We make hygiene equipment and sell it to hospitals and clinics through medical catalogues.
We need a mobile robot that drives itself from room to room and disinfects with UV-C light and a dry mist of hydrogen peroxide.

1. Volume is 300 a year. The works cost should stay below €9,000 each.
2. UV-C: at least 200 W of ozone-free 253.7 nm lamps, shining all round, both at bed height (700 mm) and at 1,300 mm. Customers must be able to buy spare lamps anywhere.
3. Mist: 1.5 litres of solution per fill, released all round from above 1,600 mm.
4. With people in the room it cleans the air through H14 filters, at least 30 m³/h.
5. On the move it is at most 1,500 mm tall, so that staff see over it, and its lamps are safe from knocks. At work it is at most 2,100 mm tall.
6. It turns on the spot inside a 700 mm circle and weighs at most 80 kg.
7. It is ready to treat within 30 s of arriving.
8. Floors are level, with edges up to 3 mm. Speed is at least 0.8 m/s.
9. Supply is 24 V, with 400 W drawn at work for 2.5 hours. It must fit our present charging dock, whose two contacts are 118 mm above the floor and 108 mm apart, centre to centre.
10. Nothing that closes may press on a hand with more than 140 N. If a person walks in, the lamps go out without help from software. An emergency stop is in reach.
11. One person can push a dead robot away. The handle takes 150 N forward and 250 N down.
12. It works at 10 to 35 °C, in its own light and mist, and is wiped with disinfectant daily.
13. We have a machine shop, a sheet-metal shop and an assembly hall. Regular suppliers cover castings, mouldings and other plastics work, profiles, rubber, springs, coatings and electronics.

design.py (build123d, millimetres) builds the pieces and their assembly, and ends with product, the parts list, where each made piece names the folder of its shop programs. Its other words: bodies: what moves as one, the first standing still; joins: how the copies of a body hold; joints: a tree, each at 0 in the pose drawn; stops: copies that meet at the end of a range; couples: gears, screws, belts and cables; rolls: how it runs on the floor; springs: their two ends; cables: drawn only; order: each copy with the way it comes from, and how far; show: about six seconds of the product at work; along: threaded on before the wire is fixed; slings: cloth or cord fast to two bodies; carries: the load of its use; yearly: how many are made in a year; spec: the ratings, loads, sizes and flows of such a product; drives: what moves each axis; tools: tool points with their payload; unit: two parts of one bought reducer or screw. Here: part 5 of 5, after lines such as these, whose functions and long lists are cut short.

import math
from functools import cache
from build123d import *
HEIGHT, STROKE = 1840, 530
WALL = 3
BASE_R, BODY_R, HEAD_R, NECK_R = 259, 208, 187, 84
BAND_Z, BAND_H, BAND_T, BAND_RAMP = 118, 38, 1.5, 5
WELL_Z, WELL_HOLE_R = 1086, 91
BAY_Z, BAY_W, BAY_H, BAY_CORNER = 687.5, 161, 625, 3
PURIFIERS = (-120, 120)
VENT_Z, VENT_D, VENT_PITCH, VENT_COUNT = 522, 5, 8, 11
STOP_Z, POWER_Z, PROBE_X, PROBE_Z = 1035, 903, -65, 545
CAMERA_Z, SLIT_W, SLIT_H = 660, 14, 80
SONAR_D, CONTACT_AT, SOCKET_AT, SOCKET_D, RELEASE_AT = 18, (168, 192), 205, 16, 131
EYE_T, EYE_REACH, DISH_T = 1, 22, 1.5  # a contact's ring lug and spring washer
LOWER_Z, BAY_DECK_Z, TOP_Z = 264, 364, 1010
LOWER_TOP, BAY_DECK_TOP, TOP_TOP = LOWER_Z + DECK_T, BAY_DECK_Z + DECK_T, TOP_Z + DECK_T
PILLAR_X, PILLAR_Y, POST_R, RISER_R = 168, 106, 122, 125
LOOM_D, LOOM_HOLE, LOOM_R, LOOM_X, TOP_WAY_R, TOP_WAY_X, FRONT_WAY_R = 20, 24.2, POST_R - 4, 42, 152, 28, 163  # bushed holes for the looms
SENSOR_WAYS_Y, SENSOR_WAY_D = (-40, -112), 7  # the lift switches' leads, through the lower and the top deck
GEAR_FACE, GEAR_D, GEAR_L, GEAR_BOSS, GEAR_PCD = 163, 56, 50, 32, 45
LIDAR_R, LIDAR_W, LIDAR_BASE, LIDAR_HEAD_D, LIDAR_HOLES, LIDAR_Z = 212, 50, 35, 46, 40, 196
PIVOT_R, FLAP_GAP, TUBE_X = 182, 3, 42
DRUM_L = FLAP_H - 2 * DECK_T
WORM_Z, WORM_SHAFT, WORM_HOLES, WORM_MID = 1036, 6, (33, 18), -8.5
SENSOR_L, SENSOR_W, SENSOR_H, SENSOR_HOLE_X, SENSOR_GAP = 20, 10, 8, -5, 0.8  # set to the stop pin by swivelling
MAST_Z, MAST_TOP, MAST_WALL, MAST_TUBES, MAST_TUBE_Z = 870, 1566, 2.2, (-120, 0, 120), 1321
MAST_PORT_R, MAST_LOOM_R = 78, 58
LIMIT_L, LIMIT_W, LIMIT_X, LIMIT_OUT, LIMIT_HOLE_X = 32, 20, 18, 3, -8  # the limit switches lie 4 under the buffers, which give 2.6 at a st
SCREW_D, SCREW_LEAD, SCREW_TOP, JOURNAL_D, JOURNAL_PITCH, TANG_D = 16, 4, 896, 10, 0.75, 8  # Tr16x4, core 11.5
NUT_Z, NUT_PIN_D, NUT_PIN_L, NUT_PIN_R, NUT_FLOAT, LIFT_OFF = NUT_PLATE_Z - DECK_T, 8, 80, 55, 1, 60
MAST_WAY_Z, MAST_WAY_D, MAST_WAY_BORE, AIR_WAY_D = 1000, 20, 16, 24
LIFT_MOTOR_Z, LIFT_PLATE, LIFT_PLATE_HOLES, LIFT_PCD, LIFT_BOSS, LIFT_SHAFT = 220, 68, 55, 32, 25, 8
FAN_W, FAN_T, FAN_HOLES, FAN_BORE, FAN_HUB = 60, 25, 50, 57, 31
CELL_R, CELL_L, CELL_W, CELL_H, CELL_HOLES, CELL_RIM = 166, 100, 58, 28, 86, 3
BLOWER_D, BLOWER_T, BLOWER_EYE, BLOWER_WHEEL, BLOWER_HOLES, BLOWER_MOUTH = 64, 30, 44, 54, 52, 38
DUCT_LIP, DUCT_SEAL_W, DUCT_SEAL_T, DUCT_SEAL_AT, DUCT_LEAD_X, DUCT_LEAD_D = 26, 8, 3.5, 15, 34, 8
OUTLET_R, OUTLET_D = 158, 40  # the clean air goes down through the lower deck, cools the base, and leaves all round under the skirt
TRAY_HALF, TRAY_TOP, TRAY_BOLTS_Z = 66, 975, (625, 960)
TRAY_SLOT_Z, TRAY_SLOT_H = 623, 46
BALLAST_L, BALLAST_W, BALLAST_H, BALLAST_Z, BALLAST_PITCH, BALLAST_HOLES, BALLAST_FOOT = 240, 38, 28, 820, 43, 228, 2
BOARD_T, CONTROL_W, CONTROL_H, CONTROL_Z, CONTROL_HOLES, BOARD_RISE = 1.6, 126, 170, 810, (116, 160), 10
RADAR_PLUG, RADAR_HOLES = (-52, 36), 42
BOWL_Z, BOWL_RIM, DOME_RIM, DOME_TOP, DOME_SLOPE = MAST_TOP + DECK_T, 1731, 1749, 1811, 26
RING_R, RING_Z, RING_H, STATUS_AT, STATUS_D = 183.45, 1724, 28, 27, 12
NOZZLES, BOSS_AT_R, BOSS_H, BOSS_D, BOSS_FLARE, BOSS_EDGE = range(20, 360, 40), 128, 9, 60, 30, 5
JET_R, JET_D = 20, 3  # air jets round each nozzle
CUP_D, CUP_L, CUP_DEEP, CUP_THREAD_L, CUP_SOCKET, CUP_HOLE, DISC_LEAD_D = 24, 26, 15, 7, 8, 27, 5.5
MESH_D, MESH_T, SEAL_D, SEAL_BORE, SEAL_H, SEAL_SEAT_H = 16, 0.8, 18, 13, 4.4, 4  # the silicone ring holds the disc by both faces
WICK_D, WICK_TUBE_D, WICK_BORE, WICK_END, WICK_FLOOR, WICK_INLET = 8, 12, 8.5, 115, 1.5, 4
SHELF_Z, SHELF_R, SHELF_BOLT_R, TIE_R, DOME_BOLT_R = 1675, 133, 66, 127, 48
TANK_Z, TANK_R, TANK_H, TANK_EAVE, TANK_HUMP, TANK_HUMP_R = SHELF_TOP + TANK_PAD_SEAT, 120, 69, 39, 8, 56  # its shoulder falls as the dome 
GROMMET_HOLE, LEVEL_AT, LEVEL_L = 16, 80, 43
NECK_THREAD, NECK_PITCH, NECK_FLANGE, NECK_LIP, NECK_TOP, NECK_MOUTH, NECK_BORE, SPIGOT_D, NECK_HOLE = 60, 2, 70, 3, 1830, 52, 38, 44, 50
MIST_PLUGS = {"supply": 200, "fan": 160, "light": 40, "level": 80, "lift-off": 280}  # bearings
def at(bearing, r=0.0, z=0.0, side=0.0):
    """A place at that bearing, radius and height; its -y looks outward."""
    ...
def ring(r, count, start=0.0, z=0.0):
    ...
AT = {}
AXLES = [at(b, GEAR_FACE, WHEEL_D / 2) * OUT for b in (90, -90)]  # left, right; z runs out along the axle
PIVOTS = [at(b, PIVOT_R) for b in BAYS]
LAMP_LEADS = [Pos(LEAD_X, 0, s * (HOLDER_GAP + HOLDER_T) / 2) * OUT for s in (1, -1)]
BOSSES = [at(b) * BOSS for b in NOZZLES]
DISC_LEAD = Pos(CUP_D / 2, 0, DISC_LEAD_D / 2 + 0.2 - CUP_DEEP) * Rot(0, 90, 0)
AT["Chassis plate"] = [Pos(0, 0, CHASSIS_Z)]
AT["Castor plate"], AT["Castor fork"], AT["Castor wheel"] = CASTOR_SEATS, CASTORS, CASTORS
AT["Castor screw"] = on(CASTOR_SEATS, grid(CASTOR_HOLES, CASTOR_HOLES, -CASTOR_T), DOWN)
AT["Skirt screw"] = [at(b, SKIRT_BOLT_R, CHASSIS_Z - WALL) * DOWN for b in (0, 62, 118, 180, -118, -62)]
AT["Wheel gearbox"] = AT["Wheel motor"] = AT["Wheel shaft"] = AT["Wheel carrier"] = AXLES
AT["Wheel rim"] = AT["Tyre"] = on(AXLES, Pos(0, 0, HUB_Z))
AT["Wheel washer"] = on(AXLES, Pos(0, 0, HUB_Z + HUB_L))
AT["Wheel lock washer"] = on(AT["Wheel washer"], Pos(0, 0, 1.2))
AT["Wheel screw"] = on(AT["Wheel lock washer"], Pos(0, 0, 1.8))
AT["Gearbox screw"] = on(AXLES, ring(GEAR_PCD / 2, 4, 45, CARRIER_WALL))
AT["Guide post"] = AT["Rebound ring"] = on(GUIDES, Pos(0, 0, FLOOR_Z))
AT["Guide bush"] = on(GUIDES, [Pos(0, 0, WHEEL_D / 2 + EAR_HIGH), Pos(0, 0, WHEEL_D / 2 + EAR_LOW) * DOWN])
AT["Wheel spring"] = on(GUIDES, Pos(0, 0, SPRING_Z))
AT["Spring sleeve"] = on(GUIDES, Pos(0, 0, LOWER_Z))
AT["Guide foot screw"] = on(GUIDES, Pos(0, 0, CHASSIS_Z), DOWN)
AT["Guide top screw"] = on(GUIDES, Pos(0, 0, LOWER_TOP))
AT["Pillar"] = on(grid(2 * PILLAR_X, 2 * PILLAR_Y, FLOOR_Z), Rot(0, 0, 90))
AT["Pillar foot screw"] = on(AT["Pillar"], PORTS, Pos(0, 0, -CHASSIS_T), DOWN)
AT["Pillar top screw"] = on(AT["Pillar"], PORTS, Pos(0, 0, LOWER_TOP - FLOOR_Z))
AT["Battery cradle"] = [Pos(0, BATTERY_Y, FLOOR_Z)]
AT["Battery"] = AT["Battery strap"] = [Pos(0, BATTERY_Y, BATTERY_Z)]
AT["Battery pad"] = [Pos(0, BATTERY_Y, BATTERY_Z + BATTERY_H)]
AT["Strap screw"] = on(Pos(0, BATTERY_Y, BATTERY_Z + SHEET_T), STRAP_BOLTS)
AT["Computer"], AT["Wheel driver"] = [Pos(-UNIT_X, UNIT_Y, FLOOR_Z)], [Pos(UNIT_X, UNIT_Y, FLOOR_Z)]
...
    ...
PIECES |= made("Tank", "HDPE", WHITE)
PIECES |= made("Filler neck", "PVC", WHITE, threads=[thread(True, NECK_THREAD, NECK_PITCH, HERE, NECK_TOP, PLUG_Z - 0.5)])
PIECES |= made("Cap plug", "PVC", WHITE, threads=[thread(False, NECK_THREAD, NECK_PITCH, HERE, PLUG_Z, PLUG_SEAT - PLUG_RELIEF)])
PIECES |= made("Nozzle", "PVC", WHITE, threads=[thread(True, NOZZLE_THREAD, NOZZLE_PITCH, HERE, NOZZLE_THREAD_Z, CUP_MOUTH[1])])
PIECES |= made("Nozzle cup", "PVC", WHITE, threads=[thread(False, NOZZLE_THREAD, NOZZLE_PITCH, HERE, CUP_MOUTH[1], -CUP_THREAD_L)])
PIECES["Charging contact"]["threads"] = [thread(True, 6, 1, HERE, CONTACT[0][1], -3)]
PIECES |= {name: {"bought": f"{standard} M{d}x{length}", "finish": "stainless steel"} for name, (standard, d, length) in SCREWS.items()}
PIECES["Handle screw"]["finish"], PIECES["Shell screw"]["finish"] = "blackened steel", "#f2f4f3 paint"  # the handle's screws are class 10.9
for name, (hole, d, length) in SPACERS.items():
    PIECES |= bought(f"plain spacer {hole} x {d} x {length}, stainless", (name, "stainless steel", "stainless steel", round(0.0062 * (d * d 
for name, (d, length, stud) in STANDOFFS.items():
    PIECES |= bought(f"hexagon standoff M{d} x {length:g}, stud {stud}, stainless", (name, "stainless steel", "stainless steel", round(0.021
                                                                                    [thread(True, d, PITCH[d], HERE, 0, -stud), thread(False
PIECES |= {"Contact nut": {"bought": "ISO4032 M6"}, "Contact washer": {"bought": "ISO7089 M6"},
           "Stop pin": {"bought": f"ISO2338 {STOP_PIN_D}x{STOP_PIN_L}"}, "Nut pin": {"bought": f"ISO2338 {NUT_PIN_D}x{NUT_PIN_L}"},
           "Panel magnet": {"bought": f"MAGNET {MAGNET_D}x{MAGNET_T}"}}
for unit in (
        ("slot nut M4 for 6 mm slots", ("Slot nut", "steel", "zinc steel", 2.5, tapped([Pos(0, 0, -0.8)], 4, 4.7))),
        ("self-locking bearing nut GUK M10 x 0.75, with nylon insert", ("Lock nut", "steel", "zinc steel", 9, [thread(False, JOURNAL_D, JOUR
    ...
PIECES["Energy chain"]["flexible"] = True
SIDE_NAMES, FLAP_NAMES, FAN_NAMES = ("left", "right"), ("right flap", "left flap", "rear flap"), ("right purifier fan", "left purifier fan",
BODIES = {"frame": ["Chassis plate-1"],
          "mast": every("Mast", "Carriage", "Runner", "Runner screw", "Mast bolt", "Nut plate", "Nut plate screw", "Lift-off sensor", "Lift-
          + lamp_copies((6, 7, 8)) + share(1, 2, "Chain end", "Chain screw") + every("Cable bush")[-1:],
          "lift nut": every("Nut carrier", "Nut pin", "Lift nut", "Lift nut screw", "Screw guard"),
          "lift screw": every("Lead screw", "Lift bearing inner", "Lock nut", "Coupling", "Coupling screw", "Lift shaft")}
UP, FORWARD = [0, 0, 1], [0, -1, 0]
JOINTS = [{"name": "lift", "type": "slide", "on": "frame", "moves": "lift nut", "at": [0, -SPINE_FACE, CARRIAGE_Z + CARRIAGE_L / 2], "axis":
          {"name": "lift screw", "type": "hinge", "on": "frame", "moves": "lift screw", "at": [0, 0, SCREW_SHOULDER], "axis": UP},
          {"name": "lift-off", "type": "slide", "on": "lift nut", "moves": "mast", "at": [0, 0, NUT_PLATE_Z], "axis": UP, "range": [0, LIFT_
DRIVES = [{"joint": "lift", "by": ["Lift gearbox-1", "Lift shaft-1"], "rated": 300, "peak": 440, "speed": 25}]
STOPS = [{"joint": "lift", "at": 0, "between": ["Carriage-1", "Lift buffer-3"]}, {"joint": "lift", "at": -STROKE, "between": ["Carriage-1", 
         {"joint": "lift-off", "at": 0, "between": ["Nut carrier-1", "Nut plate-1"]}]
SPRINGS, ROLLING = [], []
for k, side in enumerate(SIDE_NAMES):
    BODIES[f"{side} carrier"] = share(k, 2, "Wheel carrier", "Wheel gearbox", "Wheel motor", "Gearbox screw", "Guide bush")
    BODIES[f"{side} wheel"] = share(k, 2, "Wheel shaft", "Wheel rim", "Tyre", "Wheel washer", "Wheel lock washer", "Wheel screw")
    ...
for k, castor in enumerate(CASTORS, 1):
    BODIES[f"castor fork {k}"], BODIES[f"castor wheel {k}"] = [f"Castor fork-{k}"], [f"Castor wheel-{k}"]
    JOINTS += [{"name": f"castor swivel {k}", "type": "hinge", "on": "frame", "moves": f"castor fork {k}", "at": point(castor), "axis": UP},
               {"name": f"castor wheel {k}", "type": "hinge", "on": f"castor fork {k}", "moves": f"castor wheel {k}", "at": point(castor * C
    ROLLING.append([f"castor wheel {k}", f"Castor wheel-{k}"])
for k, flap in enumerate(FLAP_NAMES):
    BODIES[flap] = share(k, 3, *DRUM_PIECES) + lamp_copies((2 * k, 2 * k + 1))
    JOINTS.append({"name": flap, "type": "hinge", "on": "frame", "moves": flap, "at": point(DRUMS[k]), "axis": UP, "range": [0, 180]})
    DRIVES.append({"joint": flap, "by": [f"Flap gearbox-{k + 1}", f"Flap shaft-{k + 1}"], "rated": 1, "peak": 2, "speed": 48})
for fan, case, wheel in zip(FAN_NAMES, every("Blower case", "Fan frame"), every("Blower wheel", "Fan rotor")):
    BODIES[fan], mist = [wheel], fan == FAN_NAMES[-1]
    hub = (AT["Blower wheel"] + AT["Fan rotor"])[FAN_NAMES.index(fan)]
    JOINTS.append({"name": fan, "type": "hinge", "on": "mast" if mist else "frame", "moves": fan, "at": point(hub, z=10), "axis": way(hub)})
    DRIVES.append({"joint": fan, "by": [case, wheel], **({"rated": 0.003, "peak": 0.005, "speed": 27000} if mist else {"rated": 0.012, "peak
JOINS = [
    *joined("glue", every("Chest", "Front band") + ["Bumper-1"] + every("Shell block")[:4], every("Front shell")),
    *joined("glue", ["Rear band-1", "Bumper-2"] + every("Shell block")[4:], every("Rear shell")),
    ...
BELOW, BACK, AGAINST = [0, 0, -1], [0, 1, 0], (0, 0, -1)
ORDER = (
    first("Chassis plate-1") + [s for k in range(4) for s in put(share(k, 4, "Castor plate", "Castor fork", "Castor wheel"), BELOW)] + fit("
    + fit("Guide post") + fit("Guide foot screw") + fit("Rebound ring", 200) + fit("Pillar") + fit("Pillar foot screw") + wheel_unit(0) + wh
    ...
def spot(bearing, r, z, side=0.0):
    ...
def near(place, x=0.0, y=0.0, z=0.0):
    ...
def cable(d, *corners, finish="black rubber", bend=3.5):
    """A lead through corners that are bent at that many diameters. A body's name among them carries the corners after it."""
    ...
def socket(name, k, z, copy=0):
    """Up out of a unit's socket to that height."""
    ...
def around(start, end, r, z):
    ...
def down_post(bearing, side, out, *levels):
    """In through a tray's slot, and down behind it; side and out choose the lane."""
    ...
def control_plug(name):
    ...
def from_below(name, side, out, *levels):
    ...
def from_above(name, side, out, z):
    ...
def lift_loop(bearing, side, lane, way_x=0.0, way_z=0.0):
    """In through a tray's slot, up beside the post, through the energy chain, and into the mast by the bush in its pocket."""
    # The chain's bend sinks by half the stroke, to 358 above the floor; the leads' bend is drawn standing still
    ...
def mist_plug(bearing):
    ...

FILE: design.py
def past_shelf(bearing):
    return [spot(bearing, 100, SHELF_Z - 28), spot(bearing, SHELF_R + 7, SHELF_Z), spot(bearing, SHELF_R + 7, DOME_RIM - 9)]


def sonar_plug(bearing, side):
    return [spot(bearing, r, z, side) for r, z in ((BASE_R - 20, BAND_Z), (BASE_R - 34, BAND_Z), (BASE_R - 34, BAND_Z + 30))]


def fan_plug(bearing, side, rise, reach):
    """From the blower through the plenum's back."""
    return [spot(bearing, r, BAY_DECK_Z - BLOWER_T / 2 + rise, DUCT_LEAD_X + side) for r in (CELL_R - BLOWER_D / 2, reach)]


def flap_plug(k, side):
    return [near(AT["Flap gearbox"][k], WORM_MID - reach, side, -12.5) for reach in (74, 56.4)]


def ballast_plug(k, x, end, run):
    return [near(AT["Ballast"][k], x, end * (BALLAST_HOLES / 2 - 6 + step), 9) for step in (0, run)]


def lamp_lead(n):
    """Two twin leads to each tube: six to a ballast, four through each drum's foot, six up the mast."""
    lamp, hole = n // 2, LAMPS[n // 2] * LAMP_LEADS[n % 2]
    start = ballast_plug(n // 6, 5 * (n % 6) - 12.5, -1, 14)
    if lamp >= 6:
        j, level, behind = n - 12, MAST_WAY_Z + 25 + 3 * (n - 12), near(hole, z=-18 - 3 * (n % 2))
        past_guard = (around(100, 35, 30, level), around(140, 240, 30, level), [])[(7, 6, 8).index(lamp)]
        return cable(2.5, *start, *lift_loop(PURIFIERS[1], LOOM_X, 3.2 * (j - 2.5), 3 * (j // 2 - 1), 3.4 * (j % 2) - 1.7), *past_guard, (behind.X, behind.Y, MAST_WAY_Z + 60), behind, near(hole), finish=WHITE)
    k, lane = lamp // 2, Vector(3.2 * (lamp % 2) - 1.6, 3.2 * (n % 2) - 1.6)
    level, behind = LOWER_TOP + 46 + 3 * (n % 4), near(hole, z=-10 - 2.6 * (n % 2))
    across = ([spot(b, PIVOT_R - 16, level) for b in (80, 40)] + around(15, -35, PIVOT_R + 8, level), [], [])[k]
    foot = [near(PIVOTS[k], lane.X, lane.Y, z) for z in (level, BAY_Z - DRUM_L / 2 + 14)]
    return cable(2.5, *start, *down_post(PURIFIERS[1], (LOOM_X if k == 2 else -LOOM_X) + 3 * (n % 4) - 4.5, -5 + 3 * (k % 2), level), *across, *foot,
                 FLAP_NAMES[k], (behind.X, behind.Y, BAY_Z - DRUM_L / 2 + 55), behind, near(hole), finish=WHITE)


# Rails. The battery gives 25.6 V, 40 Ah; the dock's contacts and the charging socket feed its charge port.
#   Logic, 25.6 V 10 A: fuse, power button, control board (8 A fuse); then the computer (lidar, camera, speaker, CAN to the wheel driver), purifier blowers and cells (Q2, Q3).
#   Drives, 25.6 V 4 A: the logic rail through the stop button's first contact; lift bridge U5 (2.4 A; its shunt is read by U1), flap bridges U6 to U8, all end switches, radars, mist board.
#   Each thin lead that leaves the control board with 25.6 V has a resettable fuse of its own size (F2 to F6).
#   The stop button's second contact, the safety relay and Q1 feed the contactor's coil. The button cuts wheels, lamps, lift, flaps and mist; a pressed or broken bumper cuts wheels and lamps.
#   The brakes then close with 3 N m each: 1.1 m/s2, where the castors bear 1.8. The knob in the rear band holds them open without power, for pushing.
#   The ballasts' enable runs through the relays of all four radars, so a person in the room puts the tubes out without the controller.
#   5 V 3 A (U2) and 3.3 V (U3) on the control board: controller, lift encoder, sonars, air sensor and humidity probe. End switches, lift-off sensor, radars and safety relay are inputs of U1.
#   Mist board: a full bridge on 25.6 V for each disc, 1 A in all, and 5 V for their controllers; it feeds the mist fan and the status light, and passes the level and lift-off signals down.
#   On each board, plugs of one series and pin count have one pin-out, so a lead that fits the wrong socket does no harm.
# A cable that ends in a plug holds all its cores, out and back. Plugs, the ties that hold the looms to the posts, and the trim on the trays' slots are not drawn
BASE_RUN, DECK_RUN, FUSE_RUN, TOP_RUN, RADAR_RUN, RED = 200, LOWER_TOP + 32, BAY_DECK_Z - 22, TOP_TOP + 12, WELL_Z, "red rubber"
WHEEL_PLUGS = [[near(axle, 0, rise, -GEAR_L - 24) for rise in (95, 42)] for axle in AXLES]
LIFT_PLUG_Z = LIFT_MOTOR_Z - 116
CABLES = [
    cable(9, *(near(AT["Battery"][0] * BATTERY_SOCKETS[0], z=run) for run in (0, 32)), (100, 8, 240), (100, 8, FUSE_RUN), *socket("Main fuse", 4, FUSE_RUN)[::-1], finish=RED),
    cable(9, *socket("Main fuse", 3, FUSE_RUN), (102, -4, FUSE_RUN), (102, -4, 208), *socket("Contactor", 0, 208)[::-1], finish=RED),
    cable(9, *socket("Contactor", 2, 196), (108, -16, 196), (108, -16, FUSE_RUN), *socket("Main fuse", 2, FUSE_RUN)[::-1], finish=RED),
    cable(9, *socket("Contactor", 1, 175), *socket("Wheel driver", 2, 175)[::-1], finish=RED),
    cable(7, *socket("Wheel driver", 3, 170), "left carrier", *WHEEL_PLUGS[0]),
    cable(7, *socket("Wheel driver", 0, 160), (-45, -32, 160), "right carrier", *WHEEL_PLUGS[1]),
    cable(7, *socket("Main fuse", 1, FUSE_RUN - 12), *down_post(PURIFIERS[1], -LOOM_X, 4, FUSE_RUN - 12)[::-1],
          *(spot(PURIFIERS[1], 190, z, -LOOM_X) for z in (690, 955)), *ballast_plug(0, -12, 1, 38)[::-1], finish=RED),
    *[cable(7, *ballast_plug(k, -4, 1, 28), *ballast_plug(k + 1, 4, 1, 28)[::-1], finish=RED) for k in (0, 1)],
    *[lamp_lead(n) for n in range(2 * len(LAMPS))],
    *[cable(4, *start, *(near(AT["Battery"][0] * BATTERY_SOCKETS[1], x, 0, run) for run in (24, 0)), finish=RED)
      for x, start in zip((12, 0, -12), [[near(lug, 0, -EYE_REACH - run, 2.7) for run in (0, 25)] for lug in AT["Contact lug"]] + [[spot(SOCKET_AT, BASE_R - run, BAND_Z) for run in (14, 32)]])],
    # the brakes' Bowden cables, the bumpers and the contactor's coil
    *[cable(5, *(near(AT["Release housing"][0], x, 0, -run) for run in (30, 74)), *corners, f"{side} carrier", *(near(axle, 0, rise, -GEAR_L - 49) for rise in (115, 50)), bend=8)
      for side, axle, x, corners in zip(SIDE_NAMES, AXLES, (-2.6, 2.6), ([(140, 15, 180)], [(140, 20, 140), (-15, 29, 190)]))],
    cable(2.5, *(near(BUMPER_LEADS[0], z=-run) for run in (0, 32)), (-50, -215, 135), *socket("Safety relay", 1, 135)[::-1]),
    cable(2.5, *(near(BUMPER_LEADS[1], z=-run) for run in (0, 36)), *around(186, 320, BASE_R - 19, BAND_Z + 46), *socket("Safety relay", 0, BAND_Z + 46)[::-1]),
    cable(3, *socket("Safety relay", 3, 150), (-45, -160, 150), (100, -160, 150), *socket("Contactor", 3, 150)[::-1]),
    # the computer's leads
    cable(4, *socket("Computer", 4, 178), *socket("Wheel driver", 1, 178)[::-1]),
    cable(5, *socket("Computer", 3, LIDAR_Z + 18), (0, -140, LIDAR_Z + 18), near(AT["Lidar"][0], 0, LIDAR_W / 2, 18)),
    cable(4, *socket("Computer", 2, 190), (-98, -14, 190), (-98, -14, DECK_RUN), (-146, -50, DECK_RUN), (-126, -120, DECK_RUN), *(spot(0, FRONT_WAY_R, z, -4) for z in (DECK_RUN, CAMERA_Z - 110)),
          *(near(AT["Camera"][0], 0, -drop, 12) for drop in (70, 45))),
    cable(3, *socket("Computer", 1, 182), (-106, -18, 182), (-106, -18, DECK_RUN - 16), (-152, -48, DECK_RUN - 16), (-130, -128, DECK_RUN - 16), (0, -175, DECK_RUN - 16),
          *(near(AT["Speaker"][0], -reach, 0, 16) for reach in (40, 16))),
    # up through the top deck
    cable(5, *socket("Main fuse", 0, FUSE_RUN - 8), (160, -115, FUSE_RUN - 8), (90, -170, FUSE_RUN - 8),
          *(spot(0, FRONT_WAY_R, z, 4) for z in (FUSE_RUN - 8, POWER_Z)), near(AT["Power button"][0], 4, 0, -26), finish=RED),
    cable(5, *from_above("supply", TOP_WAY_X + 5, 3, TOP_RUN + 1), *around(-90, -50, 141, TOP_RUN + 1), *around(-35, -15, 129, TOP_RUN + 1), (-38, -170, TOP_RUN + 1), (-8, -170, POWER_Z), near(AT["Power button"][0], -4, 0, -26), finish=RED),
    cable(5, *from_above("stop", TOP_WAY_X + 3, -4, TOP_RUN + 1), *around(-90, -50, 134, TOP_RUN + 1), *around(-35, -12, 122, TOP_RUN + 5), *(near(AT["Stop switch"][0], -reach, 0, -28) for reach in (30, 7.5))),
    cable(3, *from_above("humidity", TOP_WAY_X - 2, 5, TOP_RUN + 6), *around(-90, -50, 128, TOP_RUN + 4), *around(-35, -20, 126, TOP_RUN + 13), (PROBE_X + 18, -166, TOP_RUN + 13), (PROBE_X + 10, -166, PROBE_Z),
          near(AT["Humidity probe"][0], z=-24)),
    cable(2.5, *from_above("lift top", TOP_WAY_X - 6, 1, TOP_RUN - 3), *around(-90, -15, 123, TOP_RUN - 3), *((0, SENSOR_WAYS_Y[1], z) for z in (TOP_RUN - 3, TOP_Z - 5)),
          (LIMIT_X - 40, SENSOR_WAYS_Y[1], TOP_Z - 5), *(near(AT["Lift sensor"][1], -reach, 0, 5) for reach in (40, LIMIT_L / 2))),
    cable(3, *from_above("right flap", TOP_WAY_X - 4, -5, TOP_RUN + 8), spot(-85, 108, TOP_RUN + 12), *flap_plug(0, 0)),
    cable(3, *from_above("left flap", -TOP_WAY_X, -4, TOP_RUN), *around(-150, -280, 128, TOP_RUN), *flap_plug(1, 0)),
    cable(3, *from_above("rear flap", 5 - TOP_WAY_X, -2, TOP_RUN + 8), spot(-155, 108, TOP_RUN + 12), *flap_plug(2, 0)),
    *[cable(2, *(near(place, -reach, 0, SENSOR_H / 2) for reach in (SENSOR_L / 2, 42)), *flap_plug(k // 2, 3 - 6 * (k % 2))) for k, place in enumerate(AT["Flap sensor"])],
    cable(3, *from_above("lamps", -5 - TOP_WAY_X, 2, TOP_RUN), *around(-150, -210, 138, TOP_RUN), *(spot(PURIFIERS[1], TOP_WAY_R, z, TOP_WAY_X) for z in (TOP_RUN, TRAY_TOP + 10)),
          *ballast_plug(2, 12, 1, 24)[::-1]),
    cable(3, *(near(AT["Control board"][0], *RADAR_PLUG, BOARD_T + rise) for rise in (6, 24)), *(spot(PURIFIERS[0], TOP_WAY_R + 6, z, 2 - TOP_WAY_X) for z in (TRAY_TOP, RADAR_RUN)),
          *socket("Presence radar", 1, RADAR_RUN, 2)[::-1]),
    *[cable(3, *socket("Presence radar", 0, RADAR_RUN, a), *around(start, end, 165, RADAR_RUN), *socket("Presence radar", 1, RADAR_RUN, b)[::-1]) for a, b, start, end in ((2, 1, 212, 148), (1, 0, 115, 40))],
    cable(3, *socket("Presence radar", 0, RADAR_RUN), *socket("Presence radar", 1, RADAR_RUN, 3)[::-1]),
    # down through the bay deck
    cable(3, *control_plug("air"), *socket("Air sensor", 0, TRAY_SLOT_Z + 20)[::-1]),
    cable(5, *from_below("computer", LOOM_X + 5, -2, DECK_RUN + 35), (-127, 6, DECK_RUN - 10), (-127, 6, BASE_RUN), *socket("Computer", 0, BASE_RUN)[::-1]),
    cable(3, *from_below("coil", LOOM_X + 2, 4, DECK_RUN + 35), (-124, 15, DECK_RUN - 10), (-124, 15, 222), (-95, -100, 222), *socket("Safety relay", 2, 222)[::-1]),
    cable(5, *from_below("lift", LOOM_X - 1, -4, DECK_RUN + 35), (-110, 16, DECK_RUN - 10), (-110, 16, 185), (-50, 34, 170), (0, 37, 160), (0, 37, LIFT_PLUG_Z), (0, 18.8, LIFT_PLUG_Z)),

    cable(2.5, *(near(AT["Lift sensor"][0], -reach, 0, 5) for reach in (LIMIT_L / 2, 30)), *((0, SENSOR_WAYS_Y[0], z) for z in (LOWER_TOP + 6, 190)), (0, -32, 175), (0, -32, LIFT_PLUG_Z), (0, -18.8, LIFT_PLUG_Z)),
    cable(3, *from_below("purifiers", LOOM_X - 6, 1), *fan_plug(PURIFIERS[0], 1.7, 1, LOOM_R + 1)[::-1]),
    cable(3, *fan_plug(PURIFIERS[0], 0, -2, 104), *(spot(b, 104, DECK_RUN - 10, DUCT_LEAD_X) for b in PURIFIERS), *fan_plug(PURIFIERS[1], 0, -2, 104)[::-1]),
    *[cable(2.5, *fan_plug(b, -1.7, 1, LOOM_R + 1), *(spot(b, r, BAY_DECK_TOP + CELL_H / 2, DUCT_LEAD_X + 1) for r in (LOOM_R + 1, CELL_R - CELL_W / 2))) for b in PURIFIERS],
    cable(3, *from_below("skirt", 4 - LOOM_X, -2, DECK_RUN + 20), spot(PURIFIERS[0], POST_R, DECK_RUN - 10, -80), (-100, 155, DECK_RUN - 10), (-100, 155, LOWER_Z - 10), (-142, 168, LOWER_Z - 10), *sonar_plug(220, 3)[::-1]),
    *[cable(3, *sonar_plug(a, -3), *around(a - 6, b + 6, BASE_R - 14, BAND_Z + 55), *sonar_plug(b, 3)[::-1]) for a, b in ((220, 180), (180, 140), (140, 40), (40, 0), (0, -40))],
    # the head
    cable(5, *control_plug("mast"), *lift_loop(PURIFIERS[0], -LOOM_X, 0), *((-4, MAST_LOOM_R, z) for z in (MAST_WAY_Z + 60, BOWL_Z + 25)), *mist_plug(MIST_PLUGS["supply"])[::-1]),
    cable(2, "mast", *(near(AT["Lift-off sensor"][0], reach, 0, SENSOR_H / 2) for reach in (SENSOR_L / 2, 22)), *((3, MAST_LOOM_R, z) for z in (NUT_Z - 6, BOWL_Z + 40)), *mist_plug(MIST_PLUGS["lift-off"])[::-1]),
    cable(2.5, "mast", *mist_plug(MIST_PLUGS["fan"]), *((reach, 0, BOWL_Z + WALL + FAN_T / 2) for reach in (50, FAN_W / 2))),
    cable(2.5, "mast", *mist_plug(MIST_PLUGS["light"]), *past_shelf(STATUS_AT + 5), near(AT["Status light"][0], z=-18)),
    cable(2.5, "mast", *mist_plug(MIST_PLUGS["level"]), *past_shelf(LEVEL_AT), *(near(AT["Level probe"][0], z=rise) for rise in (34, 18))),
    # A tail for each disc is plugged to the mist board on the bench; it ends in an in-line plug, with 150 of slack in the dome
    *[cable(0.9, "mast", *mist_plug(b + lane), *past_shelf(b + 8 + lane), *(near(cup * DISC_LEAD, 0, lane, run) for run in (8, SEAL_D / 2 - CUP_D / 2)), finish=colour)
      for b, cup in zip(NOZZLES, AT["Nozzle cup"]) for lane, colour in ((-0.5, RED), (0.5, "black rubber"))]]

SHUT = {flap: 180 for flap in FLAP_NAMES}
product = {
    "name": "UV-C and dry-mist disinfection robot", "yearly": 300, "pieces": PIECES, "bodies": BODIES, "joins": JOINS, "joints": JOINTS, "drives": DRIVES, "stops": STOPS, "springs": SPRINGS,
    "couples": [{"follows": "lift screw", "drive": "lift", "ratio": -360 / SCREW_LEAD, "between": ["Lead screw-1", "Lift nut-1"], "unit": True}],
    "slings": [[chain, "frame", "mast"] for chain in every("Energy chain")],
    "rolls": {"along": FORWARD, "wheels": ROLLING},
    "tools": [{"on": "Tank-1", "at": [0, 0, TANK_Z + TANK_H / 2], "payload_kg": 1.5}],
    "carries": [{"on": ["Tank-1"], "newtons": 15}],
    "cables": CABLES, "order": ORDER,
    "show": [{"move": {"lift": -STROKE, **SHUT}, "seconds": 1.5}, {"move": {"roll": 600}, "seconds": 1.5}, {"move": {"lift": 0, **{flap: 0 for flap in FLAP_NAMES}}, "seconds": 2},
             {"light": True, "move": {fan: 1440 for fan in FAN_NAMES}, "seconds": 1.5}],
    "spec": {"grams": 70000, "size": [None, None, HEIGHT], "volts": 24, "watts": 400, "run_hours": 2.5,
             "loads": [{"on": "Handle-1", "newtons": 150, "way": FORWARD}, {"on": "Handle-1", "newtons": 250, "way": BELOW}],
             "flows": [{"of": "air", "in": [0, MAST_LOOM_R, MAST_TOP - 20], "out": point(BOSSES[0] * ring(JET_R, 3, 0)[0], z=-1), "bore": 2.5},
                       {"of": "air", "in": point(at(PURIFIERS[1], BODY_R - 2 * WALL, VENT_Z)), "out": point(at(PURIFIERS[1], OUTLET_R, LOWER_Z + 1)), "bore": 4},
                       {"of": "water", "in": [0, 0, NECK_TOP - 5], "out": point(BOSSES[0], WICK_TUBE_D, z=2 - WICK_END), "bore": 3}]}}
